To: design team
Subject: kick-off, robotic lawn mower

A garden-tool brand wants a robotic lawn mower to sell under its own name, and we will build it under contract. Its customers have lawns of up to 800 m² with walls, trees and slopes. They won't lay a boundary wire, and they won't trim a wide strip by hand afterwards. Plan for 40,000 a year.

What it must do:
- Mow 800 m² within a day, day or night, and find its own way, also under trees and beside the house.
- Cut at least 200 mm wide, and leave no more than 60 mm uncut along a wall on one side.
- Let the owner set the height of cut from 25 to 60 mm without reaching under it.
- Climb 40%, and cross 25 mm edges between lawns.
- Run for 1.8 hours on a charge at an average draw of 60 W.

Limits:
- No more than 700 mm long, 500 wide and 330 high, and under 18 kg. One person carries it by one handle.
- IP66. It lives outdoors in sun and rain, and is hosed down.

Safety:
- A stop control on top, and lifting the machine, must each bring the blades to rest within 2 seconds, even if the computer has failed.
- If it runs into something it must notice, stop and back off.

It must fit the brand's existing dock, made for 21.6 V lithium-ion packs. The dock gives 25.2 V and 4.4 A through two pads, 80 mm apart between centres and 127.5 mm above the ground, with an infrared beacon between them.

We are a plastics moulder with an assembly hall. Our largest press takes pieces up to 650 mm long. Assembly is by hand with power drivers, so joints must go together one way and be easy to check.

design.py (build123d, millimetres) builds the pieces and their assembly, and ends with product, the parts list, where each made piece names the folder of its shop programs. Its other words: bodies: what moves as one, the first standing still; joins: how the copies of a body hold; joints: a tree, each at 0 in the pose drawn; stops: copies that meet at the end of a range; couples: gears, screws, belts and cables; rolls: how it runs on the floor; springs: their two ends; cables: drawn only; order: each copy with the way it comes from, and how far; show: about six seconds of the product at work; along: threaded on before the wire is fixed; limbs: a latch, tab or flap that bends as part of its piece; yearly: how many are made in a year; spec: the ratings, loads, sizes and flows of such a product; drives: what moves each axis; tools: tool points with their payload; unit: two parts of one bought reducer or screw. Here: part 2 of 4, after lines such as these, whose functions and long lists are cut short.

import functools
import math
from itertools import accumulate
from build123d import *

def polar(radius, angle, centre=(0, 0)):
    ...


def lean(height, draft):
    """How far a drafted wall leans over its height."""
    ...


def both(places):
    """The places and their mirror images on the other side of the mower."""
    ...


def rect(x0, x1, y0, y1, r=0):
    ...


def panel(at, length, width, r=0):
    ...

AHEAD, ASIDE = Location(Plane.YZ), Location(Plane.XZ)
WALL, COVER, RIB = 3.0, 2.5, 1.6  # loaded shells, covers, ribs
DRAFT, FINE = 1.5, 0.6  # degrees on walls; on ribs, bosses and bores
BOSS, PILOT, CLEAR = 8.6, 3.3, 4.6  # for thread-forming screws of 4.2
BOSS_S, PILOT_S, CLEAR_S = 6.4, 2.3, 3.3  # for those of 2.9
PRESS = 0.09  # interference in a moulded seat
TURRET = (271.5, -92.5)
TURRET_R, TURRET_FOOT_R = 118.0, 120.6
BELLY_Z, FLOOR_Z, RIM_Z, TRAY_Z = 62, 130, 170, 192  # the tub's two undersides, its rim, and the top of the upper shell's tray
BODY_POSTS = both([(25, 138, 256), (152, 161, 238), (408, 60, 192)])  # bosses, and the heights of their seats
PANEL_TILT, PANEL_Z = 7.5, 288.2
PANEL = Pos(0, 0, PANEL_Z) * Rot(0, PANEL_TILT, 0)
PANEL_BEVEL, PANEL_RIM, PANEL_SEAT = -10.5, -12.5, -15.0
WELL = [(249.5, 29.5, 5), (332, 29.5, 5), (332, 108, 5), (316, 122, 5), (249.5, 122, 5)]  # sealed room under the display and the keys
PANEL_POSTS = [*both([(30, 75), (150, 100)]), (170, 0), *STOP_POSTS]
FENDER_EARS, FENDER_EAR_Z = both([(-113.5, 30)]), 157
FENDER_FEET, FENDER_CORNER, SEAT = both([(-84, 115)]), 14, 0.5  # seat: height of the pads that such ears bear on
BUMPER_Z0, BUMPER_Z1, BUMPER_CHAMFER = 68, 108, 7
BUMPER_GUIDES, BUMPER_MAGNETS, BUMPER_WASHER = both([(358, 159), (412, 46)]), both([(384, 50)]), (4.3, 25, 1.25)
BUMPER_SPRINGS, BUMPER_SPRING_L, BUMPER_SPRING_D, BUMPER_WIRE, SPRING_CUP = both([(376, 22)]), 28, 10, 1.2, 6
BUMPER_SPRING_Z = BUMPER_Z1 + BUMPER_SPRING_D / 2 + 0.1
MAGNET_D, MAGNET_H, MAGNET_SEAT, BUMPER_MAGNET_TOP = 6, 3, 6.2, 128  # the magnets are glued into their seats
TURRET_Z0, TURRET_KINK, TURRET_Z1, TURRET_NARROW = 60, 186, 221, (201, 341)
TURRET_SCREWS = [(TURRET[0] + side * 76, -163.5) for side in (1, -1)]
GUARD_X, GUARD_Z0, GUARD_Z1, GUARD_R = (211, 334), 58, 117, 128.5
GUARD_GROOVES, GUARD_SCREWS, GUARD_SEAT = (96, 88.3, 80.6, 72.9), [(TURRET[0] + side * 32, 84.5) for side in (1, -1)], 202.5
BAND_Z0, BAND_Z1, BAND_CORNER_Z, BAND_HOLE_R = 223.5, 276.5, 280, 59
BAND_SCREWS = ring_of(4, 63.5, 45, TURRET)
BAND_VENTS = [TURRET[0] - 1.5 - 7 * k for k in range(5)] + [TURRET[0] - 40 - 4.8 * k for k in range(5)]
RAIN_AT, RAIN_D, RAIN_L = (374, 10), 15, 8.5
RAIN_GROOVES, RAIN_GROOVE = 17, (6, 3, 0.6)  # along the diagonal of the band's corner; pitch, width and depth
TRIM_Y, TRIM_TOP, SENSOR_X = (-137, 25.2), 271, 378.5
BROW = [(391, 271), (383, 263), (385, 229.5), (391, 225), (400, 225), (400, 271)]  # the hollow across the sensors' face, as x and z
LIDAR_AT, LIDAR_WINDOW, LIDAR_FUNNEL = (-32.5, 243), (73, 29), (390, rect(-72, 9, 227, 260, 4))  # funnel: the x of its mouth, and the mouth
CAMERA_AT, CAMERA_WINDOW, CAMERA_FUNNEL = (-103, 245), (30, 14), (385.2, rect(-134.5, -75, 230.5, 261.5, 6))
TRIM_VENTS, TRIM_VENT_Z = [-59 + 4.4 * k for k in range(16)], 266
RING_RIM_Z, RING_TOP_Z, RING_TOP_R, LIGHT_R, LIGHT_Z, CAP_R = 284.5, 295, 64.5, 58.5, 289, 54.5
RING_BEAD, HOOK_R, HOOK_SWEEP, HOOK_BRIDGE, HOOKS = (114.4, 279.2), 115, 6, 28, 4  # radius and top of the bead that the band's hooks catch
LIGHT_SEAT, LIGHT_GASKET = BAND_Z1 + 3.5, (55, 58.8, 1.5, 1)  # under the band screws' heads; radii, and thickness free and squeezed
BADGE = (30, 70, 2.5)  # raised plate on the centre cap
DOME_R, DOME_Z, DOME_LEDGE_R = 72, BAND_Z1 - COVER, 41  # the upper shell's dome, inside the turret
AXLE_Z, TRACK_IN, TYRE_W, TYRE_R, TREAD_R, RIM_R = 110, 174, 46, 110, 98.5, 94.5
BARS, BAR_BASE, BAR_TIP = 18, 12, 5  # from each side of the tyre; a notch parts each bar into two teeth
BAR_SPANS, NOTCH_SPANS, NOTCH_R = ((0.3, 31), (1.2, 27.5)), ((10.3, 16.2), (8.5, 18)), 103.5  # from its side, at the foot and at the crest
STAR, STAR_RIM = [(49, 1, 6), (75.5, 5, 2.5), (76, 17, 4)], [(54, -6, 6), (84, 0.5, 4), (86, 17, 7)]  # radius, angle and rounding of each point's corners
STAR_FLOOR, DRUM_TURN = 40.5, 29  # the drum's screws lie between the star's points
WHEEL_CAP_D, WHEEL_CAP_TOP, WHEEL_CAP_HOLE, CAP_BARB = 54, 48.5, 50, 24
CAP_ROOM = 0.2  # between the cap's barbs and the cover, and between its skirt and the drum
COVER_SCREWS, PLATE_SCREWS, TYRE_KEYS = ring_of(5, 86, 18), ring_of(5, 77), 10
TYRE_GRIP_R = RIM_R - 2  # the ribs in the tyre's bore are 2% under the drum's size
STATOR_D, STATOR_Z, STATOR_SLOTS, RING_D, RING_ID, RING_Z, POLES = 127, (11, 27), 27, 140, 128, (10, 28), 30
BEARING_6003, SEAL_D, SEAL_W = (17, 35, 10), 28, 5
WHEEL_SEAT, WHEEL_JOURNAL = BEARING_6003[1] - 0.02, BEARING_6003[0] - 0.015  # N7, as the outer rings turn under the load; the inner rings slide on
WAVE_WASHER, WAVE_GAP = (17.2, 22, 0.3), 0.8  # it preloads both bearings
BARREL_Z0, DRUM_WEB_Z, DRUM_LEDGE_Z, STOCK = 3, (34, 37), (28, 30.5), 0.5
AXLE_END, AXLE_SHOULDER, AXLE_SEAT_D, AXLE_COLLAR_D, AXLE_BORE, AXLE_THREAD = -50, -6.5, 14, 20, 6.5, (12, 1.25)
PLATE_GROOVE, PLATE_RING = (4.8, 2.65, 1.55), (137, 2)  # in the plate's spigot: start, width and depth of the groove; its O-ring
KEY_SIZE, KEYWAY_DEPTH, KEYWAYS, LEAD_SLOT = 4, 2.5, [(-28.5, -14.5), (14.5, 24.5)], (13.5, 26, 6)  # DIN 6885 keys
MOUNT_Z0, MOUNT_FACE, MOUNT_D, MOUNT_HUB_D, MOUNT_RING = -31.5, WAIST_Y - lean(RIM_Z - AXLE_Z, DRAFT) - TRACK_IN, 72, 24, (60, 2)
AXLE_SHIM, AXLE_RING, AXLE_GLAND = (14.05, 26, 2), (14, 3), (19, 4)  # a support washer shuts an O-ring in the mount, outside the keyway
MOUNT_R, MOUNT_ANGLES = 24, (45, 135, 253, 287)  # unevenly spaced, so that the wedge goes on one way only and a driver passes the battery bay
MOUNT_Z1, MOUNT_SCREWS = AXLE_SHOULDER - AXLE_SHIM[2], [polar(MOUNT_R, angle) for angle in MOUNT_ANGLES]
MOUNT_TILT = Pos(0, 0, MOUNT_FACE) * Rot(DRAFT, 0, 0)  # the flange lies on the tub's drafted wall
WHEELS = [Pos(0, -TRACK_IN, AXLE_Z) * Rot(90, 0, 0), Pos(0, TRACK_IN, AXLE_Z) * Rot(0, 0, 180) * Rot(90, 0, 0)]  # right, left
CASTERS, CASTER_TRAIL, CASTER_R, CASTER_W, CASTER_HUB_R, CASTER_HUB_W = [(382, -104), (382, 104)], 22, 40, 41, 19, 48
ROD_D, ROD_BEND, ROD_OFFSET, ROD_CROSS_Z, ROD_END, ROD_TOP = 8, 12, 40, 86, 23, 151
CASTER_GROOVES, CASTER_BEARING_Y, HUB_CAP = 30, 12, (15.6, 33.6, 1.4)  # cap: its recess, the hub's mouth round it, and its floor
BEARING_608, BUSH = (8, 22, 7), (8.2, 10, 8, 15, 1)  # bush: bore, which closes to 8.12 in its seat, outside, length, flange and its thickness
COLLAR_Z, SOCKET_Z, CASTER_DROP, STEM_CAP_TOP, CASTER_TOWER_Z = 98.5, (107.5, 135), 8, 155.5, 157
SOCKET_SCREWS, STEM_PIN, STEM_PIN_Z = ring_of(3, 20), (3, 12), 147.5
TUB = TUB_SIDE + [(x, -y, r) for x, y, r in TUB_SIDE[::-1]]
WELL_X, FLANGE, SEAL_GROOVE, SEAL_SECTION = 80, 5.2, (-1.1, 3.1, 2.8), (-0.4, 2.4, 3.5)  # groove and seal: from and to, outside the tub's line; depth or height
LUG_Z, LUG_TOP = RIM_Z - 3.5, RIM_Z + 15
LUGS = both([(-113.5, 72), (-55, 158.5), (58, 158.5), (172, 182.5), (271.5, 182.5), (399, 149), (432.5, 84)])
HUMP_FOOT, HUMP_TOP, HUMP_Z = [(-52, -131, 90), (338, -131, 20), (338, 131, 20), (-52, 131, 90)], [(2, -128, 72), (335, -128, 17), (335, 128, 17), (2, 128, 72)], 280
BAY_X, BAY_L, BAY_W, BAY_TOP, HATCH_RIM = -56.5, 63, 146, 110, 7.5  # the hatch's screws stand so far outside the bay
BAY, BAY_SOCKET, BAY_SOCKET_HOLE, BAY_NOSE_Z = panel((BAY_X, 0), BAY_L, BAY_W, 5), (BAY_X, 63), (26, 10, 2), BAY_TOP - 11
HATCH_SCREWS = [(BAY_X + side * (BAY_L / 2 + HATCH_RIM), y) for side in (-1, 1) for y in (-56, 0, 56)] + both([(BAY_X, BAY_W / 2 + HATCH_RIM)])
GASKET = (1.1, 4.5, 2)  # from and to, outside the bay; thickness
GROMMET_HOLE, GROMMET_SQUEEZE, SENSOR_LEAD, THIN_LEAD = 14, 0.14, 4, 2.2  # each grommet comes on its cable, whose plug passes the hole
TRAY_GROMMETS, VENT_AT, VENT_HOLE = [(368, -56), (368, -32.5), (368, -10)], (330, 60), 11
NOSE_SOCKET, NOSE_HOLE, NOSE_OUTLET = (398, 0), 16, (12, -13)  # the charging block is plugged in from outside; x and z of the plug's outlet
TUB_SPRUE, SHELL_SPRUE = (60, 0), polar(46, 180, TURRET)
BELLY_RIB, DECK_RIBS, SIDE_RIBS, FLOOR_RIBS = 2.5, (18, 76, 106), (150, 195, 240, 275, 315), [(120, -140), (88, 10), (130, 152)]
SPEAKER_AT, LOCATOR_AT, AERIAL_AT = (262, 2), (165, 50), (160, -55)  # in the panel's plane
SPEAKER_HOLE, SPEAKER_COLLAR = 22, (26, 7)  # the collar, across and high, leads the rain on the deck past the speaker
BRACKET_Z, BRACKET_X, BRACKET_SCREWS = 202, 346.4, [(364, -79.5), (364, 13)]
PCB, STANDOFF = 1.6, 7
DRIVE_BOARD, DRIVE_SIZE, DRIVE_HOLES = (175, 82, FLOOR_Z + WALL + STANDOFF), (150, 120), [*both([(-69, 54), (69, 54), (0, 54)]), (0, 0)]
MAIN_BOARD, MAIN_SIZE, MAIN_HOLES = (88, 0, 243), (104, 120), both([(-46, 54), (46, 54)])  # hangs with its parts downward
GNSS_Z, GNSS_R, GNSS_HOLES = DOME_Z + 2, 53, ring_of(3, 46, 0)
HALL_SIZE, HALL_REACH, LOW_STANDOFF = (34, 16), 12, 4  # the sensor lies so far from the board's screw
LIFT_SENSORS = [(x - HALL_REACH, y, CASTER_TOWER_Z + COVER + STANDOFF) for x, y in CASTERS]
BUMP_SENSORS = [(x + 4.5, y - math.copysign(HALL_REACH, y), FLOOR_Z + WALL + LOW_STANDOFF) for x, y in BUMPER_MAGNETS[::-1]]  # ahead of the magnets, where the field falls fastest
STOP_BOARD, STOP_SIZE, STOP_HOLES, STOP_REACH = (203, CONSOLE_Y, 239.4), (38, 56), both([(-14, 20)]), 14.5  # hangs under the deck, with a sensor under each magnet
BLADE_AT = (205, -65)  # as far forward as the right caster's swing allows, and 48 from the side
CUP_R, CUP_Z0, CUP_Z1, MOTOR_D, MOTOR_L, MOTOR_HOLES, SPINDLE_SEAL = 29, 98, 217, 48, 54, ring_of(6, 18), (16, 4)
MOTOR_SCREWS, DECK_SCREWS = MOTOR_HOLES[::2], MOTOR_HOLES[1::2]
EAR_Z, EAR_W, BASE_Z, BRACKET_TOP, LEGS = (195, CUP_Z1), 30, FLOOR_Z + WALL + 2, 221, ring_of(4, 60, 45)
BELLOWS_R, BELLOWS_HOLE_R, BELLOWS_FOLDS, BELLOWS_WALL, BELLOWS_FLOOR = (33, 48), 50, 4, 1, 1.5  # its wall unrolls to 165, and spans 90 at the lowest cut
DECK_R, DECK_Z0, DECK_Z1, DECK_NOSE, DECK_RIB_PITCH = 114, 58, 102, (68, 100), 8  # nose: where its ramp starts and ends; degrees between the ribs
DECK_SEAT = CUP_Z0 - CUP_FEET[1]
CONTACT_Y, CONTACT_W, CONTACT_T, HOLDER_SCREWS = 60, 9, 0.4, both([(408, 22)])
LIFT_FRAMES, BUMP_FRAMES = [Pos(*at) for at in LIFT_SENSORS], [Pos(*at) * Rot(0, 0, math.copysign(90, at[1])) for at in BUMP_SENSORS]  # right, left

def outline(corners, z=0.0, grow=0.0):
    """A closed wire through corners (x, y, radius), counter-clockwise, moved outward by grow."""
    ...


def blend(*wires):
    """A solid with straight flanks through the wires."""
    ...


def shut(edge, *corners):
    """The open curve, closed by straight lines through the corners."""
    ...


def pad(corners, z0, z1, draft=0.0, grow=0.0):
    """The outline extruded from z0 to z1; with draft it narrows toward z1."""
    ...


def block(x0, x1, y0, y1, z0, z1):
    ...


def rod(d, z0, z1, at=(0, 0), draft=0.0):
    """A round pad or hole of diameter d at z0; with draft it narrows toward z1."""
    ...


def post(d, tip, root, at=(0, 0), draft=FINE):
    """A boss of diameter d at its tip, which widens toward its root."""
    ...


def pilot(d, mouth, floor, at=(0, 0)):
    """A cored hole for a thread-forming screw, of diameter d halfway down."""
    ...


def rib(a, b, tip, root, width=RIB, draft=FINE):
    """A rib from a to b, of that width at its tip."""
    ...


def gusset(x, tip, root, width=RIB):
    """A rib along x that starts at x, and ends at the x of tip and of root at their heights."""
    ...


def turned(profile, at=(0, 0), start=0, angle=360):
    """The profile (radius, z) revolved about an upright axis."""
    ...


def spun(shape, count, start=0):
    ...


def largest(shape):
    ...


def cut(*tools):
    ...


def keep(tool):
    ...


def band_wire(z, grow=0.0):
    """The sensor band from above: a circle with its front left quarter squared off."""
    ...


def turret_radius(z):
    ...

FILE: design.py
def make_side_guard():
    back = lambda z: turret_radius(z) + 0.2
    face = [(back(GUARD_Z0), GUARD_Z0), (GUARD_R - 4, GUARD_Z0 + 0.3), (GUARD_R, GUARD_Z0 + 7)]
    for z in GUARD_GROOVES[::-1]:
        face += [(GUARD_R, z - 2), (GUARD_R - 2, z - 1), (GUARD_R - 2, z + 1), (GUARD_R, z + 2)]
    face += [(GUARD_R - 0.5, GUARD_GROOVES[0] + 4), (GUARD_R - 5, GUARD_Z1 - 1), (back(GUARD_Z1), GUARD_Z1)]
    room = [(110, GUARD_Z0 + 2), (GUARD_R - 5.5, GUARD_Z0 + 3), (GUARD_R - 3.6, GUARD_Z0 + 8), (GUARD_R - 3.6, GUARD_GROOVES[0] + 4), (GUARD_R - 7.3, GUARD_Z1 - 3), (110, GUARD_Z1 - 2)]
    with BuildPart() as part:
        add(turned(face, TURRET, 230, 80))
        keep(ASIDE * pad(rect(*GUARD_X, GUARD_Z0 - 0.5, GUARD_Z1 + 0.5, 4), 190, 225, 1))
        cut(turned(room, TURRET, 230, 80) & ASIDE * pad(rect(GUARD_X[0] + 3, GUARD_X[1] - 3, 50, 125), 170, 225, 1))
        add([ASIDE * post(BOSS_S, GUARD_SEAT, 225, at) & rod(2 * GUARD_R - 5.5, 60, 110, TURRET) for at in GUARD_SCREWS])
        cut(*[ASIDE * pilot(PILOT_S, GUARD_SEAT - 1, GUARD_SEAT + 9.5, at) for at in GUARD_SCREWS])
    return part.part


def band_form(inset, z0, z1):
    return blend(*[band_wire(z, 0.4 - inset - lean(z - BAND_Z0, 0.8)) for z in (z0, z1)])


def band_vents():
    return [ASIDE * pad(panel((x, 269), 2.4, 9, 1), 0, -30, -0.5) for x in BAND_VENTS]


def rain_grooves():
    pitch, width, depth = RAIN_GROOVE
    z0, z1 = BAND_CORNER_Z - depth, BAND_CORNER_Z + 1
    field = Solid.extrude(Face(band_wire(z0, -2.5)), (0, 0, z1 - z0)).cut(rod(2 * TURRET_R + 5, z0 - 1, z1, TURRET), rod(RAIN_D + 3, z0 - 1, z1, RAIN_AT))
    strips = [Pos(*TURRET) * Rot(0, 0, 45) * pad(panel((TURRET_R, (k - (RAIN_GROOVES - 1) / 2) * pitch), TURRET_R, width), z0, z1) for k in range(RAIN_GROOVES)]
    return [groove for strip in strips for groove in (field & strip).solids() if groove.volume > 8]


def band_shell():
    """The band, but for its vents and hooks."""
    grooves, opening = rain_grooves(), [(SENSOR_X - 12, TRIM_Y[0]), (400, TRIM_Y[0]), (400, 30), (SENSOR_X, 30), (SENSOR_X, 10), (SENSOR_X - 12, 10)]
    corner = lambda inset, z0, z1: band_form(inset + 0.02, z0, z1) & pad(rect(312 + 8 * inset, 400, -62 + 8 * inset, 40), z0 - 1, z1 + 1, 3) - rod(2 * (TURRET_R + 0.3 + inset), z0 - 1, z1 + 1, TURRET, -3)
    with BuildPart() as part:
        add(band_form(0, BAND_Z0, BAND_Z1))
        add(largest(corner(0.3, BAND_Z1 - 1, BAND_CORNER_Z)))
        cut(band_form(COVER, BAND_Z0 - 1, BAND_Z1 - COVER), largest(corner(COVER + 0.3, BAND_Z1 - COVER - 1, BAND_CORNER_Z - COVER)))
        cut(PANEL * pad(rect(100, 386, -134, 60), -70, PANEL_RIM - 0.5, DRAFT) & block(100, 384, -200, 100, 200, 290))
        cut(pad(opening, TRIM_TOP, BAND_Z0 - 2, -FINE))
        cut(*grooves)
        pilot_rim = [(RING_BEAD[0] - 1.7, BAND_Z1 - 1), (RING_BEAD[0] - 0.1, BAND_Z1 - 1), (RING_BEAD[0] - 0.2, BAND_Z1 + 2.5), (RING_BEAD[0] - 1.6, BAND_Z1 + 2.5)]
        add([turned(pilot_rim, TURRET, 360 * k / HOOKS - 30, 60) for k in range(HOOKS)])
        cut(rod(2 * BAND_HOLE_R, 270, 280, TURRET), rod(RAIN_D - 5, 270, 285, RAIN_AT), *[rod(CLEAR_S, 270, 280, at) for at in BAND_SCREWS])
    return part.part


def band_hooks():
    """The hooks for the turret ring, and the two slots that leave each on a springy bridge. Both flanks of a barb are ramps, so the ring can be prised off."""
    (bead, catch), stem, under = RING_BEAD, HOOK_R - 1.4, BAND_Z1 - COVER - 1
    hook = turned([(stem - 1.8, BAND_Z1 - 1), (stem, BAND_Z1 - 1), (stem, catch - 0.1), (bead, catch), (HOOK_R, catch + HOOK_R - bead), (HOOK_R - 0.03, catch + 1), (stem, catch + 2.8), (stem - 1.6, catch + 2.8)],
                  start=-HOOK_SWEEP / 2, angle=HOOK_SWEEP)
    span, taper = pad(rect(100, 120, -HOOK_BRIDGE / 2, HOOK_BRIDGE / 2), under, BAND_Z1, DRAFT), lean(BAND_Z1 - under, DRAFT)
    slots = [span & turned([(r0 - taper, under), (r1 + taper, under), (r1, BAND_Z1), (r0, BAND_Z1)], start=180) for r0, r1 in ((stem - 3.8, stem - 1.8), (stem, HOOK_R + 0.1))]
    return [[Pos(*TURRET) * copy for copy in spun(shape, HOOKS, 45)] for shape in (hook, slots[0] + slots[1])]


def make_sensor_band():
    hooks, slots = band_hooks()
    with BuildPart() as part:
        add(band_shell())
        cut(*band_vents(), *slots)
        add(hooks)
    return part.part


def make_sensor_trim():
    windows = (LIDAR_AT, LIDAR_WINDOW, LIDAR_FUNNEL), (CAMERA_AT, CAMERA_WINDOW, CAMERA_FUNNEL)
    funnels = lambda grow, back: [AHEAD * blend(outline(panel(at, *size, 3), SENSOR_X + 2 - back, grow), outline(mouth, x - back, grow), outline(mouth, 395, grow + 0.3)) for at, size, (x, mouth) in windows]
    frame, brow = rect(TRIM_Y[0] + 0.1, TRIM_Y[1] - 0.1, BAND_Z0, TRIM_TOP - 0.05), lambda grow: ASIDE * pad(BROW, -30, 140, grow=grow)
    with BuildPart() as part:
        add(band_form(0, BAND_Z0 - 1, BAND_Z1) & AHEAD * pad(frame, SENSOR_X, 392, 0.5))
        cut(brow(0))
        room = band_form(2, BAND_Z0, BAND_Z1) & AHEAD * pad(frame, SENSOR_X - 1, 392, 1, -2)
        cut(room.cut(brow(2), *funnels(1.3, 2.05)))
        cut(*funnels(0, 0), *[AHEAD * pad(panel(at, *size, 3), 370, 385) for at, size, _ in windows])
        cut(*[AHEAD * pad(panel((y, TRIM_VENT_Z), 2, 4.4, 0.6), 395, SENSOR_X, FINE) for y in TRIM_VENTS], AHEAD * pad(panel((CAMERA_AT[0], TRIM_VENT_Z), 12, 2.4, 1), 395, SENSOR_X, FINE))
    return part.part


def make_turret_ring():
    bead, catch = RING_BEAD
    with BuildPart() as part:
        with BuildSketch(Plane.XZ) as section:
            Polygon((TURRET_R, BAND_Z1), (TURRET_R - 0.2, RING_RIM_Z), (RING_TOP_R, RING_TOP_Z), (LIGHT_R + 0.55, LIGHT_Z), (LIGHT_R + 0.65, LIGHT_Z - 2), (LIGHT_R + 2.1, LIGHT_Z - 2),
                    (RING_TOP_R + 0.8, RING_TOP_Z - COVER), (HOOK_R + 0.15, RING_RIM_Z - 2), (HOOK_R + 0.2, catch + HOOK_R + 0.2 - bead), (bead, catch), (bead + 0.02, catch - 0.8),
                    (TURRET_R - COVER, BAND_Z1), align=None)
            fillet(section.vertices().sort_by(Axis.Y)[-1], 3)
        revolve()
    return part.part


def make_light_ring():
    """With the centre cap it is the lid over the antenna: the band's screws draw its foot onto a gasket."""
    foot, places = DOME_Z + LIGHT_GASKET[3], [(x - TURRET[0], y - TURRET[1]) for x, y in BAND_SCREWS]
    with BuildPart() as part:
        with BuildSketch(Plane.XZ):
            Polygon((LIGHT_R + 0.15, foot), (LIGHT_R + 0.2, BAND_Z1), (LIGHT_R + 9.6, BAND_Z1), (LIGHT_R + 9.5, BAND_Z1 + 2), (LIGHT_R + 0.15, BAND_Z1 + 2), (LIGHT_R, LIGHT_Z), (CAP_R + 0.1, LIGHT_Z),
                    (CAP_R + 0.05, LIGHT_Z - 2), (CAP_R - 3, LIGHT_Z - 2), (CAP_R - 2.95, LIGHT_Z - 4), (LIGHT_R - 2.2, LIGHT_Z - 4), (LIGHT_R - 2, foot), align=None)
        revolve()
        add([post(BOSS_S, LIGHT_SEAT, BAND_Z1 + 1, at) for at in places])
        cut(*[rod(CLEAR_S, BAND_Z1 - 1, LIGHT_SEAT + 1, at) for at in places])
    return part.part


def make_light_gasket():
    inner, outer, thickness, _ = LIGHT_GASKET
    return sleeve(2 * inner, 2 * outer, thickness)


def make_centre_cap():
    badge = panel((0, 0), *BADGE[:2], 7)
    with BuildPart() as part:
        add(rod(2 * CAP_R, LIGHT_Z - 2, LIGHT_Z, draft=DRAFT))
        add(pad(badge, LIGHT_Z - 0.5, LIGHT_Z + BADGE[2], 35, 1.5))
        cut(pad(badge, LIGHT_Z - 2.5, LIGHT_Z + BADGE[2] - 2, 35, 0.4))
    return part.part


# ================================================================ Drive wheels
def tyre_keys(grow):
    return spun(Pos(RIM_R, 0) * pad(panel((-0.5, 0), 3.4, 5), 1, 30, 1, grow), TYRE_KEYS)


def make_tyre():
    """Ribs in its bore stretch it on the drum, whose keys drive it; its inner lip is caught between the drum and the wheel cover."""
    with BuildPart() as part:
        with BuildSketch(Plane.XZ):
            Polygon((RIM_R + 2.1, 0), (TREAD_R, 0), (TREAD_R, TYRE_W), (RIM_R + 0.3, TYRE_W), (RIM_R + 0.2, STAR_FLOOR + 0.5), (RIM_R - 2.5, STAR_FLOOR + 0.5),
                    (RIM_R - 2.45, DRUM_WEB_Z[1]), (RIM_R - lean(DRUM_WEB_Z[1] - 2, 1), DRUM_WEB_Z[1]), (RIM_R, 2), (RIM_R + 2.05, 2), align=None)
        revolve()
        crest = math.sqrt(TYRE_R ** 2 - BAR_TIP ** 2 / 4)
        form = lambda widths, spans, radii: AHEAD * blend(*[outline(rect(-w / 2, w / 2, *span), r) for w, span, r in zip(widths, spans, radii)])
        bar = form((BAR_BASE, BAR_TIP), BAR_SPANS, (TREAD_R - 0.6, crest)) - form((BAR_BASE, BAR_BASE), NOTCH_SPANS, (NOTCH_R, TYRE_R + 0.2))
        add(spun(bar, BARS, 180 / BARS) + spun(Pos(0, 0, TYRE_W) * Rot(180, 0, 0) * bar, BARS))
        grip = blend(*[outline(rect(r, RIM_R + 1, -half, half), z) for r, half, z in ((RIM_R - 0.1, 1.2, 3), (TYRE_GRIP_R - 0.1, 1.3, 9), (TYRE_GRIP_R - 0.4, 1.6, DRUM_WEB_Z[1] + 0.5))])
        add([copy for k in range(1, 4) for copy in spun(grip, TYRE_KEYS, DRUM_TURN + 90 * k / TYRE_KEYS)])
        cut(*[Rot(0, 0, DRUM_TURN) * key for key in tyre_keys(0.05)])
    return part.part


@functools.cache
def drum_casting():
    """The drum as it leaves the die, with stock in its seats."""
    (web0, web1), (ledge0, ledge1), bore, top = DRUM_WEB_Z, DRUM_LEDGE_Z, BEARING_6003[1] / 2 - STOCK, STATOR_Z[1] + BEARING_6003[2]
    barrel = RING_D / 2 - STOCK
    with BuildPart() as part:
        with BuildSketch(Plane.XZ):
            Polygon((0, top + 1.5), (13, top + 1.5), (13.2, top - STOCK), (bore - 0.4, top - STOCK), (bore, STATOR_Z[1] + 1), (bore + 3.5, STATOR_Z[1] + 1), (bore + 3.9, web0),
                    (barrel - 3.3, web0), (barrel - 3, RING_Z[1] - STOCK), (barrel - 0.9, RING_Z[1] - STOCK), (barrel, BARREL_Z0 - STOCK), (barrel + 3.2, BARREL_Z0 - STOCK), (barrel + 4, ledge0),
                    (RIM_R - 3.4, ledge0), (RIM_R - 2.4, 0), (RIM_R + 2, 0), (RIM_R + 1.95, 2), (RIM_R, 2), (RIM_R - lean(web1 - 2, 1), web1), (RIM_R - 3, web1), (RIM_R - 3.3, ledge1),
                    (barrel + 1.5, ledge1), (barrel + 0.5, web1), (bore + 3.7, web1), (bore + 3.2, top + 4), (0, top + 4), align=None)
        revolve()
        add(tyre_keys(0))
        boss = [(barrel + 1.8, -4.3), (PLATE_SCREWS[0][0] + 4.3, -4.3, 4.2), (PLATE_SCREWS[0][0] + 4.3, 4.3, 4.2), (barrel + 1.8, 4.3)]
        add(spun(pad(boss, BARREL_Z0 - STOCK, ledge0 + 1, -1.5), len(PLATE_SCREWS)) + spun(rib((barrel + 2, 0), (RIM_R - 2, 0), 7, ledge0 + 1, 1.8, 1.5), TYRE_KEYS))
        cut(*[rod(CLEAR_S, ledge0 - 1, ledge1 + 1, at) for at in COVER_SCREWS])
        cut(*[rod(3.1, BARREL_Z0 - 1, BARREL_Z0 + 8, at, 2) for at in PLATE_SCREWS], *[rod(5.6, ledge1 + 1, BARREL_Z0 + 15, at, 2) for at in PLATE_SCREWS])  # the bosses are cored from both ends
    return part.part


def make_drum():
    with BuildPart() as part:
        add(drum_casting())
        cut(turned([(0, -1), (RIM_R - 11, -1), (RIM_R - 11, BARREL_Z0), (RING_D / 2 + 0.6, BARREL_Z0), (RING_D / 2, BARREL_Z0 + 1.6), (RING_D / 2, RING_Z[1]), (WHEEL_SEAT / 2 + 0.5, RING_Z[1]),
                    (WHEEL_SEAT / 2, RING_Z[1] + 0.5), (WHEEL_SEAT / 2, STATOR_Z[1] + BEARING_6003[2]), (0, STATOR_Z[1] + BEARING_6003[2])]))
        cut(*[tapped(4, BARREL_Z0, 1, 9, 12, at) for at in PLATE_SCREWS])
    return part.part


def tapped(d, z, way, thread, depth, at=(0, 0)):
    """A blind tapped hole from the face at z: the thread at its major diameter, then the tap drill and its point."""
    core = (d - {3: 0.5, 4: 0.7, 5: 0.8}[d]) / 2
    return turned([(r, z + way * h) for r, h in ((0, -1), (d / 2, -1), (d / 2, thread), (core, thread), (core, depth), (0, depth + 0.6 * core))], at)

@functools.cache
def plate_casting():
    """The inner plate as it leaves the die."""
    seat, seal, spigot, top = BEARING_6003[1] / 2 - STOCK, SEAL_D / 2 - STOCK, RING_D / 2 + STOCK, STATOR_Z[0]
    floor = top - BEARING_6003[2]
    with BuildPart() as part:
        with BuildSketch(Plane.XZ):
            Polygon((9.5, floor - SEAL_W - 1.8), (seal + 3.3, floor - SEAL_W - 1.8), (seal + 3.6, -2), (seat + 3.6, -2), (seat + 3.8, 0), (spigot + 3, 0), (spigot + 2.9, BARREL_Z0 + STOCK),
                    (spigot, BARREL_Z0 + STOCK), (spigot - 0.2, RING_Z[0] - 1), (spigot - 4.5, RING_Z[0] - 1), (spigot - 5, COVER), (seat + 4, COVER), (seat + 3.4, top - 1), (seat, top - 1),
                    (seat - 0.4, floor + STOCK), (seal, floor + STOCK), (seal - 0.3, floor - SEAL_W + STOCK), (9.7, floor - SEAL_W + STOCK), align=None)
        revolve()
        add([Rot(0, 0, math.degrees(math.atan2(y, x))) * pad(rect(spigot + 1, math.hypot(x, y) + 5.2, -5.2, 5.2, 3), 0, BARREL_Z0 + STOCK, 2) for x, y in PLATE_SCREWS])
        add(spun(rib((seal + 2, 0), (spigot - 6, 0), -3.5, 0.5, 2, 3), 3 * len(PLATE_SCREWS)))
        cut(*[rod(4.5, -1, 5, at) for at in PLATE_SCREWS])
    return part.part


def make_inner_plate():
    seat, seal, spigot, top = WHEEL_SEAT / 2, SEAL_D / 2, RING_D / 2 - 0.03, STATOR_Z[0]
    floor, (start, width, depth) = top - BEARING_6003[2], PLATE_GROOVE
    with BuildPart() as part:
        add(plate_casting())
        cut(turned([(0, top), (seat + 0.5, top), (seat + 0.5, top - 1), (seat, top - 1.5), (seat, floor), (seal + 0.4, floor), (seal, floor - 0.4), (seal, floor - SEAL_W), (0, floor - SEAL_W)]))
        cut(turned([(spigot - 0.5, top), (spigot - 0.5, RING_Z[0] - 1), (spigot, RING_Z[0] - 1.5), (spigot, start + width), (spigot - depth, start + width), (spigot - depth, start), (spigot, start),
                    (spigot, BARREL_Z0), (90, BARREL_Z0), (90, top)]))
    return part.part


def axle_profile():
    """Radius and z along the axle, from its threaded end."""
    thread, seat, journal, collar = AXLE_THREAD[0] / 2, AXLE_SEAT_D / 2 - 0.01, WHEEL_JOURNAL / 2, AXLE_COLLAR_D / 2 + 0.01
    z0, z1, end = *STATOR_Z, STATOR_Z[1] + BEARING_6003[2] - 0.5
    return [(thread - 0.9, AXLE_END), (thread, AXLE_END + 0.9), (thread, MOUNT_Z0 + 1), (seat - 0.4, MOUNT_Z0 + 1), (seat, MOUNT_Z0 + 1.4), (seat, AXLE_SHOULDER), (journal - 0.4, AXLE_SHOULDER),
            (journal, AXLE_SHOULDER + 1), (journal, z0 + WAVE_GAP), (collar + 1.4, z0 + WAVE_GAP), (collar + 1.4, z0 + 2), (collar, z0 + 2), (collar, z1 - 0.4), (collar - 0.4, z1), (journal, z1), (journal, end - 0.5), (journal - 0.5, end)]


def keyway(span, radius, depth=KEYWAY_DEPTH, height=8):
    return AHEAD * pad(rect(-KEY_SIZE / 2, KEY_SIZE / 2, *span, KEY_SIZE / 2 - 0.005), radius - depth, radius - depth + height)


def make_axle():
    profile = axle_profile()
    with BuildPart() as part:
        with BuildSketch(Plane.XZ):
            Polygon(*profile, (AXLE_BORE / 2, profile[-1][1]), (AXLE_BORE / 2, AXLE_END), align=None)
        revolve()
        cut(keyway(KEYWAYS[0], AXLE_SEAT_D / 2), keyway(KEYWAYS[1], AXLE_COLLAR_D / 2))
        cut(AHEAD * pad(rect(-LEAD_SLOT[2] / 2, LEAD_SLOT[2] / 2, *LEAD_SLOT[:2], LEAD_SLOT[2] / 2 - 0.005), 0, -15))
    return part.part


@functools.cache
def mount_casting():
    groove, cord = MOUNT_RING[0] / 2 - 0.2, MOUNT_RING[1]
    with BuildPart() as part:
        add(MOUNT_TILT * turned([(0, 0), (groove, 0), (groove + 0.15, 0.75 * cord), (groove + 2.75, 0.75 * cord), (groove + 2.9, 0), (MOUNT_D / 2, 0), (MOUNT_D / 2 - 0.4, 4), (0, 4)]))
        add(turned([(0, MOUNT_Z0), (MOUNT_HUB_D / 2 - 0.8, MOUNT_Z0), (MOUNT_HUB_D / 2 - 0.2, MOUNT_Z0 + 0.6), (MOUNT_HUB_D / 2, MOUNT_FACE + 2),
                    (AXLE_SHIM[1] / 2 + 0.7, MOUNT_FACE + 2), (AXLE_SHIM[1] / 2 + 0.2, MOUNT_Z1), (0, MOUNT_Z1)]))
        add([MOUNT_TILT * post(8.4, 15.5, 3, at, 3.5) for at in MOUNT_SCREWS] + [rib(polar(11, angle), polar(MOUNT_R - 3, angle), MOUNT_FACE + 13, MOUNT_FACE + 2, 2.5, 2) for angle in MOUNT_ANGLES])
        cut(rod(AXLE_SEAT_D - 0.7, MOUNT_Z1, MOUNT_Z0 - 1, draft=1.3), post(AXLE_GLAND[0] - 0.1, MOUNT_Z1 - AXLE_GLAND[1], MOUNT_Z1 + 1, draft=DRAFT),
            *[MOUNT_TILT * rod(4, -1, 11, at, 3) for at in MOUNT_SCREWS])
    return part.part


def make_axle_mount():
    with BuildPart() as part:
        add(mount_casting())
        cut(rod(AXLE_SEAT_D, MOUNT_Z0 - 1, 0), block(0, AXLE_SEAT_D / 2 + 1.8, -KEY_SIZE / 2, KEY_SIZE / 2, MOUNT_Z0 - 1, 0))
        cut(*[MOUNT_TILT * tapped(5, 0, 1, 9.5, 12, at) for at in MOUNT_SCREWS])
    return part.part


def star_recess(drop, grow, past):
    """The five-pointed recess, from its floor to past its rim."""
    star = lambda corners, z: outline([(*polar(r, angle + 72 * k), rounding) for k in range(5) for r, angle, rounding in corners], z - drop, grow)
    return blend(star(STAR, STAR_FLOOR), star(STAR_RIM, TYRE_W + past))


def make_wheel_cover():
    edge, crown = RIM_R - 0.1, TYRE_W + 1.2
    dish = lambda inset, foot: turned([(0, foot), (edge - inset, foot), (edge - inset - 0.1, TYRE_W - 1.8 - inset), (edge - 12 - inset / 4, TYRE_W - 0.2 - inset), (50, crown - inset), (0, crown - inset)], start=1)
    places = [polar(math.hypot(x, y), math.degrees(math.atan2(y, x)) + DRUM_TURN) for x, y in COVER_SCREWS]
    with BuildPart() as part:
        add(dish(0, STAR_FLOOR + 0.5))
        cut(dish(2.2, STAR_FLOOR - 1))
        add(star_recess(2, 1.0, 1.7) & dish(1, STAR_FLOOR - 3))
        cut(star_recess(0, 0, 1.7))
        add([post(BOSS_S, DRUM_LEDGE_Z[1], TYRE_W - 1.5, at) for at in places])
        cut(rod(WHEEL_CAP_HOLE, 30, 45), *[pilot(PILOT_S, 29, TYRE_W - 3, at) for at in places])
    return part.part


def make_wheel_cap():
    """Its skirt centres it in the cover and ends short of the drum, and two barbs hold it there."""
    r, skirt, catch, tip = WHEEL_CAP_D / 2, WHEEL_CAP_HOLE / 2 - 0.1, STAR_FLOOR - 2 - CAP_ROOM, DRUM_WEB_Z[1] + CAP_ROOM
    with BuildPart() as part:
        with BuildSketch(Plane.XZ):
            Polygon((0, WHEEL_CAP_TOP), (r - 4, WHEEL_CAP_TOP), (r - 0.2, WHEEL_CAP_TOP - 3), (r, STAR_FLOOR), (skirt, STAR_FLOOR), (skirt - 0.1, tip),
                    (skirt - 1.2, tip), (skirt - 1.3, WHEEL_CAP_TOP - 3.6), (skirt - 3, WHEEL_CAP_TOP - 2), (0, WHEEL_CAP_TOP - 2), align=None)
        revolve()
        add(spun(turned([(skirt - 0.5, tip + 0.1), (skirt - 0.05, tip + 0.1), (skirt + 0.5, catch - 0.2), (skirt + 0.48, catch), (skirt - 0.5, catch + 0.02)], start=-CAP_BARB / 2, angle=CAP_BARB), 2, 90))
    return part.part


def make_stator():
    """Bought wound: a stack of laminations with its coils and three Hall sensors, on a keyed hub."""
    (z0, z1), r = STATOR_Z, STATOR_D / 2
    with BuildPart() as part:
        add(turned([(AXLE_COLLAR_D / 2, z0 + 2), (16, z0 + 2), (16, z0 + 6), (38, z0 + 6), (38, z0), (44, z0), (44, z1), (38, z1), (38, z1 - 6), (16, z1 - 6), (16, z1 - 1), (AXLE_COLLAR_D / 2, z1 - 1)]))
        add(spun(block(43, r - 1.5, -2.6, 2.6, z0, z1), STATOR_SLOTS) + spun(turned([(r - 2, z0), (r, z0), (r, z1), (r - 2, z1)], start=-5.6, angle=11.2), STATOR_SLOTS))
        add(spun(AHEAD * pad(rect(-4.8, 4.8, z0 - 4, z1 + 4, 3.5), 45.5, r - 3), STATOR_SLOTS))
        cut(block(0, AXLE_COLLAR_D / 2 + 1.8, -KEY_SIZE / 2, KEY_SIZE / 2, z0, z1), block(-17, 0, -LEAD_SLOT[2] / 2, LEAD_SLOT[2] / 2, z1 - 6, z1))
    return part.part


def make_magnet_ring():
    with BuildPart() as part:
        add(turned([(RING_ID / 2 + 3, RING_Z[0]), (RING_D / 2 - 0.03, RING_Z[0]), (RING_D / 2 - 0.03, RING_Z[1]), (RING_ID / 2 + 3, RING_Z[1])]))
        add(spun(turned([(RING_ID / 2, STATOR_Z[0]), (RING_ID / 2 + 3.5, STATOR_Z[0]), (RING_ID / 2 + 3.5, STATOR_Z[1]), (RING_ID / 2, STATOR_Z[1])], start=0.5, angle=360 / POLES - 1), POLES))
    return part.part


# ================================================================ Casters
def caster_path():
    """The corners of the rod, from the free end of its axle to the top of its stem."""
    return [Vector(-CASTER_TRAIL, ROD_END, CASTER_R), Vector(-CASTER_TRAIL, -ROD_OFFSET, CASTER_R), Vector(0, -ROD_OFFSET, ROD_CROSS_Z), Vector(0, 0, ROD_CROSS_Z), Vector(0, 0, ROD_TOP)]


def make_caster_rod():
    corners = caster_path()
    with BuildPart() as part:
        with BuildLine():
            at = corners[0]
            for before, corner, after in zip(corners, corners[1:], corners[2:]):
                a, b = (before - corner).normalized(), (after - corner).normalized()
                Line(at, corner + a * ROD_BEND)
                at = TangentArc(corner + a * ROD_BEND, corner + b * ROD_BEND, tangent=-a) @ 1
            Line(at, corners[-1])
        with BuildSketch(Plane(corners[0], z_dir=corners[1] - corners[0])):
            Circle(ROD_D / 2)
        sweep()
        chamfer(part.faces().filter_by(GeomType.PLANE).edges(), 0.5)
        cut(ASIDE * rod(STEM_PIN[0], -ROD_D, ROD_D, (0, STEM_PIN_Z)))
    return part.part


def caster_rim():
    """Half of the hub's outside, from its face to its middle, where a ridge keys the tread."""
    return [(CASTER_HUB_R - 0.1, CASTER_HUB_W / 2), (CASTER_HUB_R, CASTER_W / 2), (CASTER_HUB_R + 0.25, 3), (CASTER_HUB_R + 1.1, 1.5), (CASTER_HUB_R + 1.2, 0)]


def make_caster_hub():
    """Two bearing seats, a web and a rim for the tread; symmetric about its web."""
    seat, face, rim = (BEARING_608[1] - PRESS) / 2, CASTER_HUB_W / 2, HUB_CAP[1] / 2
    half = [(seat - 1.6, 0), (seat - 1.4, CASTER_BEARING_Y), (seat, CASTER_BEARING_Y), (seat, CASTER_BEARING_Y + BEARING_608[2]), (seat + 0.5, CASTER_BEARING_Y + BEARING_608[2] + 0.5),
            (seat + 0.6, face - 1), (seat + 2.2, face - 1), (seat + 2.5, 1.2), (rim - 0.3, 1.2), (rim, face - 0.4), (rim + 0.4, face), *caster_rim()]
    with BuildPart() as part:
        with BuildSketch(Plane.XZ):
            Polygon(*half, *[(r, -z) for r, z in half[-2:0:-1]], align=None)
        revolve()
    return part.part


def make_caster_cap():
    """Held on the rod between the bearing's inner ring and the push-on washer. Its skirt runs clear in the hub's mouth, and keeps grass from the bearing."""
    (recess, mouth, floor), face, ring = HUB_CAP, CASTER_HUB_W / 2, CASTER_BEARING_Y + BEARING_608[2]
    bore, well, skirt = ROD_D / 2 + 0.1, recess / 2, mouth / 2 - 0.5
    with BuildPart() as part:
        with BuildSketch(Plane.XZ):
            Polygon((bore, ring), (5.8, ring), (5.9, ring + 0.4), (well + 1.1, ring + 0.4), (well + 1.2, face - 0.5), (skirt - 1.2, face - 0.5), (skirt - 1.1, face - 2.5), (skirt - 0.1, face - 2.5), (skirt, face - 0.5),
                    (skirt - 0.1, face + 0.7), (well + 0.1, face + 0.7), (well, ring + floor), (bore + 0.05, ring + floor), align=None)
        revolve()
    return part.part


def make_caster_tread():
    """A solid rubber tyre, moulded on its hub, with shallow grooves across its crown."""
    w = CASTER_W / 2
    with BuildPart() as part:
        with BuildSketch(Plane.XZ):
            with BuildLine():
                crown = ThreePointArc((CASTER_R - 3.5, -w + 3), (CASTER_R, 0), (CASTER_R - 3.5, w - 3))
                half = [crown @ 1, (CASTER_R - 8, w - 0.3), *caster_rim()[1:]]
                Polyline(*half, *[(p[0], -p[1]) for p in map(tuple, half[-2::-1])])
            make_face()
        revolve()
        floor = Edge.make_three_point_arc((CASTER_R - 5.5, -w), (CASTER_R - 0.9, 0), (CASTER_R - 5.5, w))
        cut(*spun(ASIDE * Pos(0, 0, -0.9) * Solid.extrude(Face(shut(floor, (CASTER_R + 1, w), (CASTER_R + 1, -w))), (0, 0, 1.8)), CASTER_GROOVES, 6))
    return part.part


def make_caster_socket():
    (z0, z1), bore = SOCKET_Z, (BUSH[1] - PRESS) / 2
    with BuildPart() as part:
        add(turned([(bore, z0), (bore + 2.5, z0), (bore + 2.9, FLOOR_Z - 3), (25, FLOOR_Z - 3), (25.1, FLOOR_Z), (10.8, FLOOR_Z), (10.6, FLOOR_Z + 1.5), (bore + 2.8, FLOOR_Z + 1.5), (bore + 2.6, z1),
                    (bore, z1), (bore, z1 - BUSH[2]), (bore - 0.4, z1 - BUSH[2] - 0.3), (bore - 0.6, z0 + BUSH[2] + 0.3), (bore, z0 + BUSH[2])]))
        add(spun(gusset(bore + 1.5, (bore + 2.6, z0 + 3), (22, FLOOR_Z - 2)), len(SOCKET_SCREWS), 60))
        cut(*[rod(CLEAR, FLOOR_Z - 4, FLOOR_Z + 1, at) for at in SOCKET_SCREWS])
    return part.part


def stem_cap_blank():
    z0 = SOCKET_Z[1] + BUSH[4] + CASTER_DROP
    return lathed((ROD_D / 2 + 0.3, z0), (6.5, z0), (6.2, STEM_CAP_TOP), (MAGNET_SEAT / 2, STEM_CAP_TOP), (MAGNET_SEAT / 2, STEM_CAP_TOP - MAGNET_H), (0, STEM_CAP_TOP - MAGNET_H), (0, ROD_TOP),
                  (ROD_D / 2 - 0.04, ROD_TOP), (ROD_D / 2 - 0.04, z0 + 0.5))


def make_stem_cap():
    """Pressed on the stem and pinned: it stops the caster's drop, and carries the lift magnet."""
    with BuildPart() as part:
        add(stem_cap_blank())
        cut(ASIDE * rod(STEM_PIN[0], -ROD_D, ROD_D, (0, STEM_PIN_Z)))
    return part.part


# ================================================================ Chassis
def at_blade(at):
    return BLADE_AT[0] + at[0], BLADE_AT[1] + at[1]


def tub_line(z, grow=0.0):
    return outline(TUB, z, grow + math.copysign(lean(RIM_Z - z, DRAFT), z - RIM_Z))


def tub_form(inset):
    """The tub as a solid, and with an inset the room in it."""
    form = blend(tub_line(BELLY_Z + inset, -4 - inset * 0.45), tub_line(BELLY_Z + 4 + inset * 0.45, -inset), tub_line(RIM_Z + inset, -inset))
    return form - ASIDE * pad([(WELL_X - 2, 40), (500, 40), (500, FLOOR_Z), (WELL_X + 1, FLOOR_Z, 5)], -200, 200, grow=inset)


def lug(at, z0, z1, grow=0.0):
    """An ear that reaches from the nearest point of the rim out to a screw."""
    root = outline(TUB).closest_points(Vertex(*at, 0))[0]
    reach, angle = math.dist(at, (root.X, root.Y)), math.degrees(math.atan2(at[1] - root.Y, at[0] - root.X))
    return Pos(*at) * Rot(0, 0, angle) * pad([(1.5 - reach, -5.5), (5.5, -5.5, 5.4), (5.5, 5.5, 5.4), (1.5 - reach, 5.5)], z0, z1, DRAFT, grow)


def hall_pegs(frame, standoff, along=HALL_REACH / 2):
    """A peg at each edge of a Hall board keeps it from turning on its screw."""
    return [frame * post(3, PCB, -standoff - 1, at) for at in both([(along, HALL_SIZE[1] / 2 + 1.65)])]


def mount_holes():
    """In each side wall: one for the axle mount's pilot, and four for its screws."""
    return [[wheel * rod(MOUNT_HUB_D + 0.4, MOUNT_FACE - 6, MOUNT_FACE + 3), *[wheel * rod(5.7, MOUNT_FACE - 6, MOUNT_FACE + 3, at) for at in MOUNT_SCREWS]] for wheel in WHEELS]


def make_chassis_tub():
    floor, belly = FLOOR_Z + WALL, BELLY_Z + WALL
    drive = [(DRIVE_BOARD[0] + x, DRIVE_BOARD[1] + y, DRIVE_BOARD[2]) for x, y in DRIVE_HOLES]
    from_below = [(x + u, y + v) for x, y in CASTERS for u, v in SOCKET_SCREWS]
    with BuildPart() as part:
        add(tub_form(0))
        add(pad(TUB, RIM_Z, RIM_Z - 6, DRAFT, FLANGE))
        add([lug(at, RIM_Z, LUG_Z) for at in LUGS + FENDER_EARS])
        cut(tub_form(WALL))
        cut(pad(TUB, RIM_Z + 1, RIM_Z - SEAL_GROOVE[2], 1, SEAL_GROOVE[1] + 0.05) - pad(TUB, RIM_Z + 2, RIM_Z - 4, -1, SEAL_GROOVE[0] - 0.05))
        # battery bay and caster towers, both open below
        add([pad(BAY, belly - 1, BAY_TOP + WALL, 1, WALL), *[pad(panel((x - 1.5, y), 32, 28, 13), floor - 1, CASTER_TOWER_Z + COVER, DRAFT) for x, y in CASTERS]])
        cut(pad(BAY, BELLY_Z - 1, BAY_TOP, 1), *[pad(panel((x - 1.5, y), 26, 22, 10), FLOOR_Z - 1, CASTER_TOWER_Z, DRAFT) for x, y in CASTERS])
        # ribs: under the belly, and inside round the axles and across the floor
        add([rib((-8, y), (WELL_X - 10, y), BELLY_Z - BELLY_RIB, BELLY_Z + 1, 2.2, 3) for y in range(-108, 109, 24)] + [post(9, BELLY_Z - BELLY_RIB, BELLY_Z + 1, TUB_SPRUE, 3)])
        add([rib((x, -145), (x, 145), belly + 16, belly - 0.3, 2) for x in (24, 52)])
        add([blend(outline(rect(x - 1.7, x + 1.7, *sorted((side * 128, side * 144.6))), belly - 0.5), outline(rect(x - 0.7, x + 0.7, *sorted((side * 143, side * 148.3))), RIM_Z - 12)) for x in (-45, 45) for side in (1, -1)])
        add([rib((x, -172), (x, 172), floor + 5, floor - 1, 2) for x in SIDE_RIBS[-2:]] + [rib((x, y), (335, y), floor + 5, floor - 1, 2.2) for x, y in FLOOR_RIBS])
        add([Pos(x) * Rot(0, 0, 90 * side) * gusset(-172.1, (-170.2, RIM_Z - 8), (-158, floor - 0.5), 1.4) for x in SIDE_RIBS for side in (1, -1)])
        # blind bosses: for screws from below, for boards, and for the cutting module
        add([post(BOSS, floor + 11, floor - 1, at) for at in from_below] + [post(BOSS_S, floor + 7, floor - 1, at) for at in HOLDER_SCREWS])
        add([post(BOSS_S, belly + 7, belly - 1, at) for at in HATCH_SCREWS + FENDER_FEET if at[0] > BAY[0][0]] + [post(BOSS_S, FENDER_EAR_Z, LUG_Z + 1, at) for at in FENDER_EARS])
        add([rib((x - 4.6, y), (x + HATCH_RIM - 2, y), belly + 7, belly, BOSS_S) for x, y in HATCH_SCREWS if x < BAY[0][0]])
        add([post(BOSS_S, z, z - STANDOFF - 1, (x, y)) for x, y, z in drive + LIFT_SENSORS + BUMP_SENSORS])
        add([post(BOSS, FLOOR_Z - 9, FLOOR_Z + 1, at_blade(at)) for at in LEGS] + [post(BOSS + 1, BASE_Z, floor - 1, at_blade(at)) for at in LEGS])
        add([post(BOSS, BELLY_Z - SEAT, BELLY_Z + 1, at) for at in FENDER_FEET] + [post(BOSS, FLOOR_Z - SEAT, FLOOR_Z + 1, at) for at in HOLDER_SCREWS])
        add([post(BOSS_S, z - STANDOFF - 2.5, FLOOR_Z + 1, (x, y)) for x, y, z in BUMP_SENSORS])
        add([peg for frames, standoff in ((LIFT_FRAMES, STANDOFF), (BUMP_FRAMES, LOW_STANDOFF)) for frame in frames for peg in hall_pegs(frame, standoff)])
        # the bumper's guides, and the seats of its springs
        add([post(BOSS, BUMPER_Z1 - COVER - 0.3, FLOOR_Z + 1, at) for at in BUMPER_GUIDES] + [rib((x, y - 11), (x, y + 11), BUMPER_Z1 + 0.2, FLOOR_Z + 1) for x, y in BUMPER_GUIDES])
        add([Pos(*at) * gusset(-1, (-6, BUMPER_Z1 + 0.6), (-17, FLOOR_Z + 1), 2) for at in BUMPER_GUIDES])
        for x, y in BUMPER_SPRINGS:
            cheek = BUMPER_SPRING_D / 2 + 0.6 + RIB / 2
            add([pad(rect(x - 2.2, x - 0.05, y - cheek - 1.2, y + cheek + 1.2), BUMPER_Z1 + 0.5, FLOOR_Z + 1, -0.5), rib((x - 1, y), (x + BUMPER_SPRING_L - 5, y), BUMPER_SPRING_Z + BUMPER_SPRING_D / 2 + 0.4, FLOOR_Z + 1, 2)])
            add([rib((x - 1, y + side * cheek), (x + SPRING_CUP, y + side * cheek), BUMPER_Z1 + 0.5, FLOOR_Z + 1) for side in (1, -1)])
        cut(*[pilot(PILOT, FLOOR_Z - 1, floor + 9, at) for at in from_below], *[pilot(PILOT_S, FLOOR_Z - 1, floor + 5.5, at) for at in HOLDER_SCREWS],
            *[pilot(PILOT_S, BELLY_Z - 1, belly + 5.5, at) for at in HATCH_SCREWS + FENDER_FEET], *[pilot(PILOT_S, FENDER_EAR_Z - 1, RIM_Z - 2, at) for at in FENDER_EARS],
            *[pilot(PILOT_S, z + 1, z - STANDOFF - 0.5, (x, y)) for x, y, z in drive + LIFT_SENSORS + BUMP_SENSORS],
            *[pilot(PILOT, BASE_Z + 1, FLOOR_Z - 7, at_blade(at)) for at in LEGS], *[pilot(PILOT, BUMPER_Z1 - 4, FLOOR_Z, at) for at in BUMPER_GUIDES], *[rod(CLEAR, LUG_Z - 1, RIM_Z + 1, at) for at in LUGS],
            *[post(BOSS, LUG_Z, RIM_Z - 7, at, DRAFT) for at in LUGS])
        cut(rod(6, belly + 1, belly - BELLY_RIB, TUB_SPRUE, 10), pad(panel(BAY_SOCKET, *BAY_SOCKET_HOLE), BAY_TOP - 1, BAY_TOP + 5),
            *[rod(d, FLOOR_Z - 1, floor + 1, at) for d, at in ((2 * BELLOWS_HOLE_R, BLADE_AT), (NOSE_HOLE, NOSE_SOCKET), (VENT_HOLE, VENT_AT))])
        cut(*[hole for side in mount_holes() for hole in side])
    return part.part


def make_shell_seal():
    inner, outer, height = SEAL_SECTION
    with BuildPart() as part:
        add(pad(TUB, 0, height, grow=outer))
        cut(pad(TUB, -1, height + 1, grow=inner))
    return part.part


def deck_z(x, w=PANEL_SEAT):
    """The height of the panel's plane w over the place x."""
    return PANEL_Z + w / math.cos(math.radians(PANEL_TILT)) - x * math.tan(math.radians(PANEL_TILT))


def on_deck(at, w=PANEL_SEAT):
    return tuple((PANEL * Pos(*at, w)).position)[:2]


def make_upper_shell():
    hump = lambda inset: blend(outline(HUMP_FOOT, TRAY_Z - 4, -inset * 1.1), outline(HUMP_TOP, HUMP_Z, -inset * 1.1))

    def form(inset):
        tray = blend(outline(TUB, RIM_Z - inset, -inset), outline(TUB, TRAY_Z - 5 - inset * 0.4, -0.5 - inset), outline(TUB, TRAY_Z - inset, -5.5 - inset * 0.4))
        return tray.fuse(hump(inset).split(Plane(PANEL).offset(PANEL_SEAT - inset), Keep.BOTTOM), rod(2 * (DOME_R - inset), TRAY_Z - 4, DOME_Z - inset, TURRET, 1))
    hangers = [(MAIN_BOARD[0] + x, MAIN_BOARD[1] + y) for x, y in MAIN_HOLES]
    stop = [(STOP_BOARD[0] + x, STOP_BOARD[1] + y) for x, y in STOP_HOLES]
    gnss = [(TURRET[0] + x, TURRET[1] + y) for x, y in GNSS_HOLES]
    towers = [(x, y, z) for x, y, z in BODY_POSTS if z > TRAY_Z]
    standing = [(*at, TURRET_Z1 - COVER - 0.15) for at in TURRET_SCREWS] + [(*at, BRACKET_Z) for at in BRACKET_SCREWS]
    speaker = on_deck(SPEAKER_AT)
    with BuildPart() as part:
        add(form(0))
        add(pad(TUB, RIM_Z, RIM_Z + WALL, DRAFT, FLANGE + 2))
        add(pad(TUB, RIM_Z + 0.01, RIM_Z - 2.5, DRAFT, FLANGE + 2).cut(pad(TUB, RIM_Z + 1, RIM_Z - 3, -DRAFT, FLANGE + 0.2), *[lug(at, RIM_Z - 4, RIM_Z + 1, 0.6) for at in LUGS + FENDER_EARS]))
        add([lug(at, RIM_Z, RIM_Z + WALL) for at in LUGS] + [post(BOSS, LUG_TOP, RIM_Z + 1, at) for at in LUGS])
        add([post(13, z, TRAY_Z - 1, (x, y), 0.8) for x, y, z in towers] + [post(BOSS_S, z, TRAY_Z - 1, (x, y)) for x, y, z in standing])
        add(post(SPEAKER_COLLAR[0], deck_z(speaker[0]) + SPEAKER_COLLAR[1], deck_z(speaker[0]) - WALL, speaker))
        cut(form(WALL), *[post(8.8, z - WALL, TRAY_Z - 4, (x, y), 0.8) for x, y, z in towers])
        add([post(BOSS_S, z, deck_z(x, PANEL_SEAT - WALL / 2), (x, y)) for places, z in ((hangers, MAIN_BOARD[2]), (stop, STOP_BOARD[2])) for x, y in places])
        add([post(BOSS_S, DOME_Z - 9, DOME_Z - 1, at) for at in BAND_SCREWS + gnss] + [post(BOSS_S, GNSS_Z, DOME_Z - 1, at) for at in gnss + [SHELL_SPRUE]])
        add([rib((x, -HUMP_FOOT[2][1]), (x, HUMP_FOOT[2][1]), deck_z(x) - 10, deck_z(x, PANEL_SEAT - WALL / 2), 1.8) & hump(WALL / 2) for x in DECK_RIBS])
        cut(*[pilot(PILOT, RIM_Z - 1, LUG_TOP - 1.6, at) for at in LUGS], *[rod(CLEAR, z - 4, z + 1, (x, y)) for x, y, z in BODY_POSTS],
            *[pilot(PILOT_S, z + 1, z - 9, (x, y)) for x, y, z in standing], *[pilot(3, TRAY_Z - 4, z - 11, (x, y)) for x, y, z in standing if z > TRAY_Z + 15],
            *[pilot(PILOT_S, MAIN_BOARD[2] - 1, MAIN_BOARD[2] + 8, at) for at in hangers], *[pilot(3, deck_z(x) + 1, MAIN_BOARD[2] + 10, (x, y)) for x, y in hangers if x < MAIN_BOARD[0]],
            *[pilot(PILOT_S, STOP_BOARD[2] - 1, STOP_BOARD[2] + 7.2, at) for at in stop], pilot(3, DOME_Z - 4, DOME_Z - 1, SHELL_SPRUE),
            *[pilot(PILOT_S, DOME_Z + 3, DOME_Z - 7.6, at) for at in BAND_SCREWS + gnss], *[rod(GROMMET_HOLE, TRAY_Z - 4, TRAY_Z + 1, at) for at in TRAY_GROMMETS], rod(2 * DOME_LEDGE_R, DOME_Z - 4, DOME_Z + 1, TURRET))
        # openings in the deck: under the display and the keys, for the speaker and for the panel's screws
        cut(pad([(*on_deck(c[:2]), c[2]) for c in WELL], 215, 260, -FINE, -2), rod(SPEAKER_HOLE, 225, 250, speaker, -FINE), *[rod(CLEAR_S + 0.4, deck_z(x) - 6, deck_z(x) + 3, on_deck((x, y), PANEL_SEAT - WALL / 2)) for x, y in PANEL_POSTS])
    return part.part

def make_battery_hatch():
    with BuildPart() as part:
        add(pad(BAY, BELLY_Z, BELLY_Z - WALL, DRAFT, HATCH_RIM + 4.5))
        cut(pad(BAY, BELLY_Z + 1, BELLY_Z - 1.4, 3, GASKET[1] + 0.6) - pad(BAY, BELLY_Z + 2, BELLY_Z - 2, -3, GASKET[0] - 0.7))  # gasket groove
        add(pad(BAY, BELLY_Z - 1, BELLY_Z + 4, DRAFT, -0.4) - pad(BAY, BELLY_Z, BELLY_Z + 5, -DRAFT, -2.2))
        add([rib((BAY[0][0] + 1.5, y), (BAY[1][0] - 1.5, y), BELLY_Z + 3.5, BELLY_Z - 1) for y in range(-56, 57, 14)])
        cut(*[rod(CLEAR_S, BELLY_Z - 4, BELLY_Z + 1, at) for at in HATCH_SCREWS])
    return part.part


def make_hatch_gasket():
    inner, outer, thickness = GASKET
    with BuildPart() as part:
        add(pad(BAY, 0, thickness, grow=outer))
        cut(pad(BAY, -1, thickness + 1, grow=inner))
    return part.part


def make_deck_guard():
    """It rides on the motor cup, so that its ribbed wall, behind and on both sides, stays 12 below the blades at every height. The grass comes in at the front."""
    r, (ramp, nose), dish, under_side = DECK_R, DECK_NOSE, BELLOWS_HOLE_R + 1, DECK_SEAT - WALL
    section = [(0, DECK_Z1 - COVER), (r - 3, DECK_Z1 - COVER), (r - 0.8, DECK_Z1 - COVER - 2), (r, DECK_Z0), (r + 5, DECK_Z0), (r + 4.9, DECK_Z0 + COVER), (r + COVER, DECK_Z0 + COVER),
               (r + COVER - 0.8, DECK_Z1 - 3), (r - 1.5, DECK_Z1), (0, DECK_Z1)]
    fin = gusset(r + 1, (r + 2.8, DECK_Z1 - 6), (r + 4.7, DECK_Z0 + 1), 1.3)
    pitch = lean(r, DECK_RIB_PITCH)
    with BuildPart() as part:
        add([turned(section, start=90, angle=180), AHEAD * pad([*section[1:-1], *[(-y, z) for y, z in section[-2:0:-1]]], 0, nose + 1)])
        add([Rot(0, 0, angle) * fin for angle in range(92, 270, DECK_RIB_PITCH)] + [Pos(pitch * (k + 0.75)) * Rot(0, 0, side * 90) * fin for k in range(int(ramp / pitch)) for side in (1, -1)])
        cut(ASIDE * pad([(ramp - 1, DECK_Z0 - 1), (nose + 5, DECK_Z0 - 1), (nose + 5, DECK_Z1 + 1), (nose + 0.2, DECK_Z1 + 1), (nose, DECK_Z1 - 12)], -130, 130))
        add([Rot(0, 0, 45 * k + 22.5) * rib((dish + 9, 0), (nose - 3, 0), DECK_Z1 + 6, DECK_Z1 - 1) for k in range(8)] + [rib((nose - 4, 6 - r), (nose - 4, r - 6), DECK_Z1 + 6, DECK_Z1 - 1)])
        add(turned([(0, under_side), (dish + 1, under_side), (dish + 8.5, DECK_Z1 - 2), (0, DECK_Z1 - 2)]))
        cut(turned([(0, DECK_SEAT), (dish, DECK_SEAT), (dish + 7, DECK_Z1 + 1), (0, DECK_Z1 + 1)]), rod(SPINDLE_SEAL[0] + 5.4, under_side - 1, DECK_Z1),
            *[rod(d, under_side - 1, DECK_Z1, at) for d, places in ((4.5, DECK_SCREWS), (9, MOTOR_SCREWS)) for at in places])
    return part.part
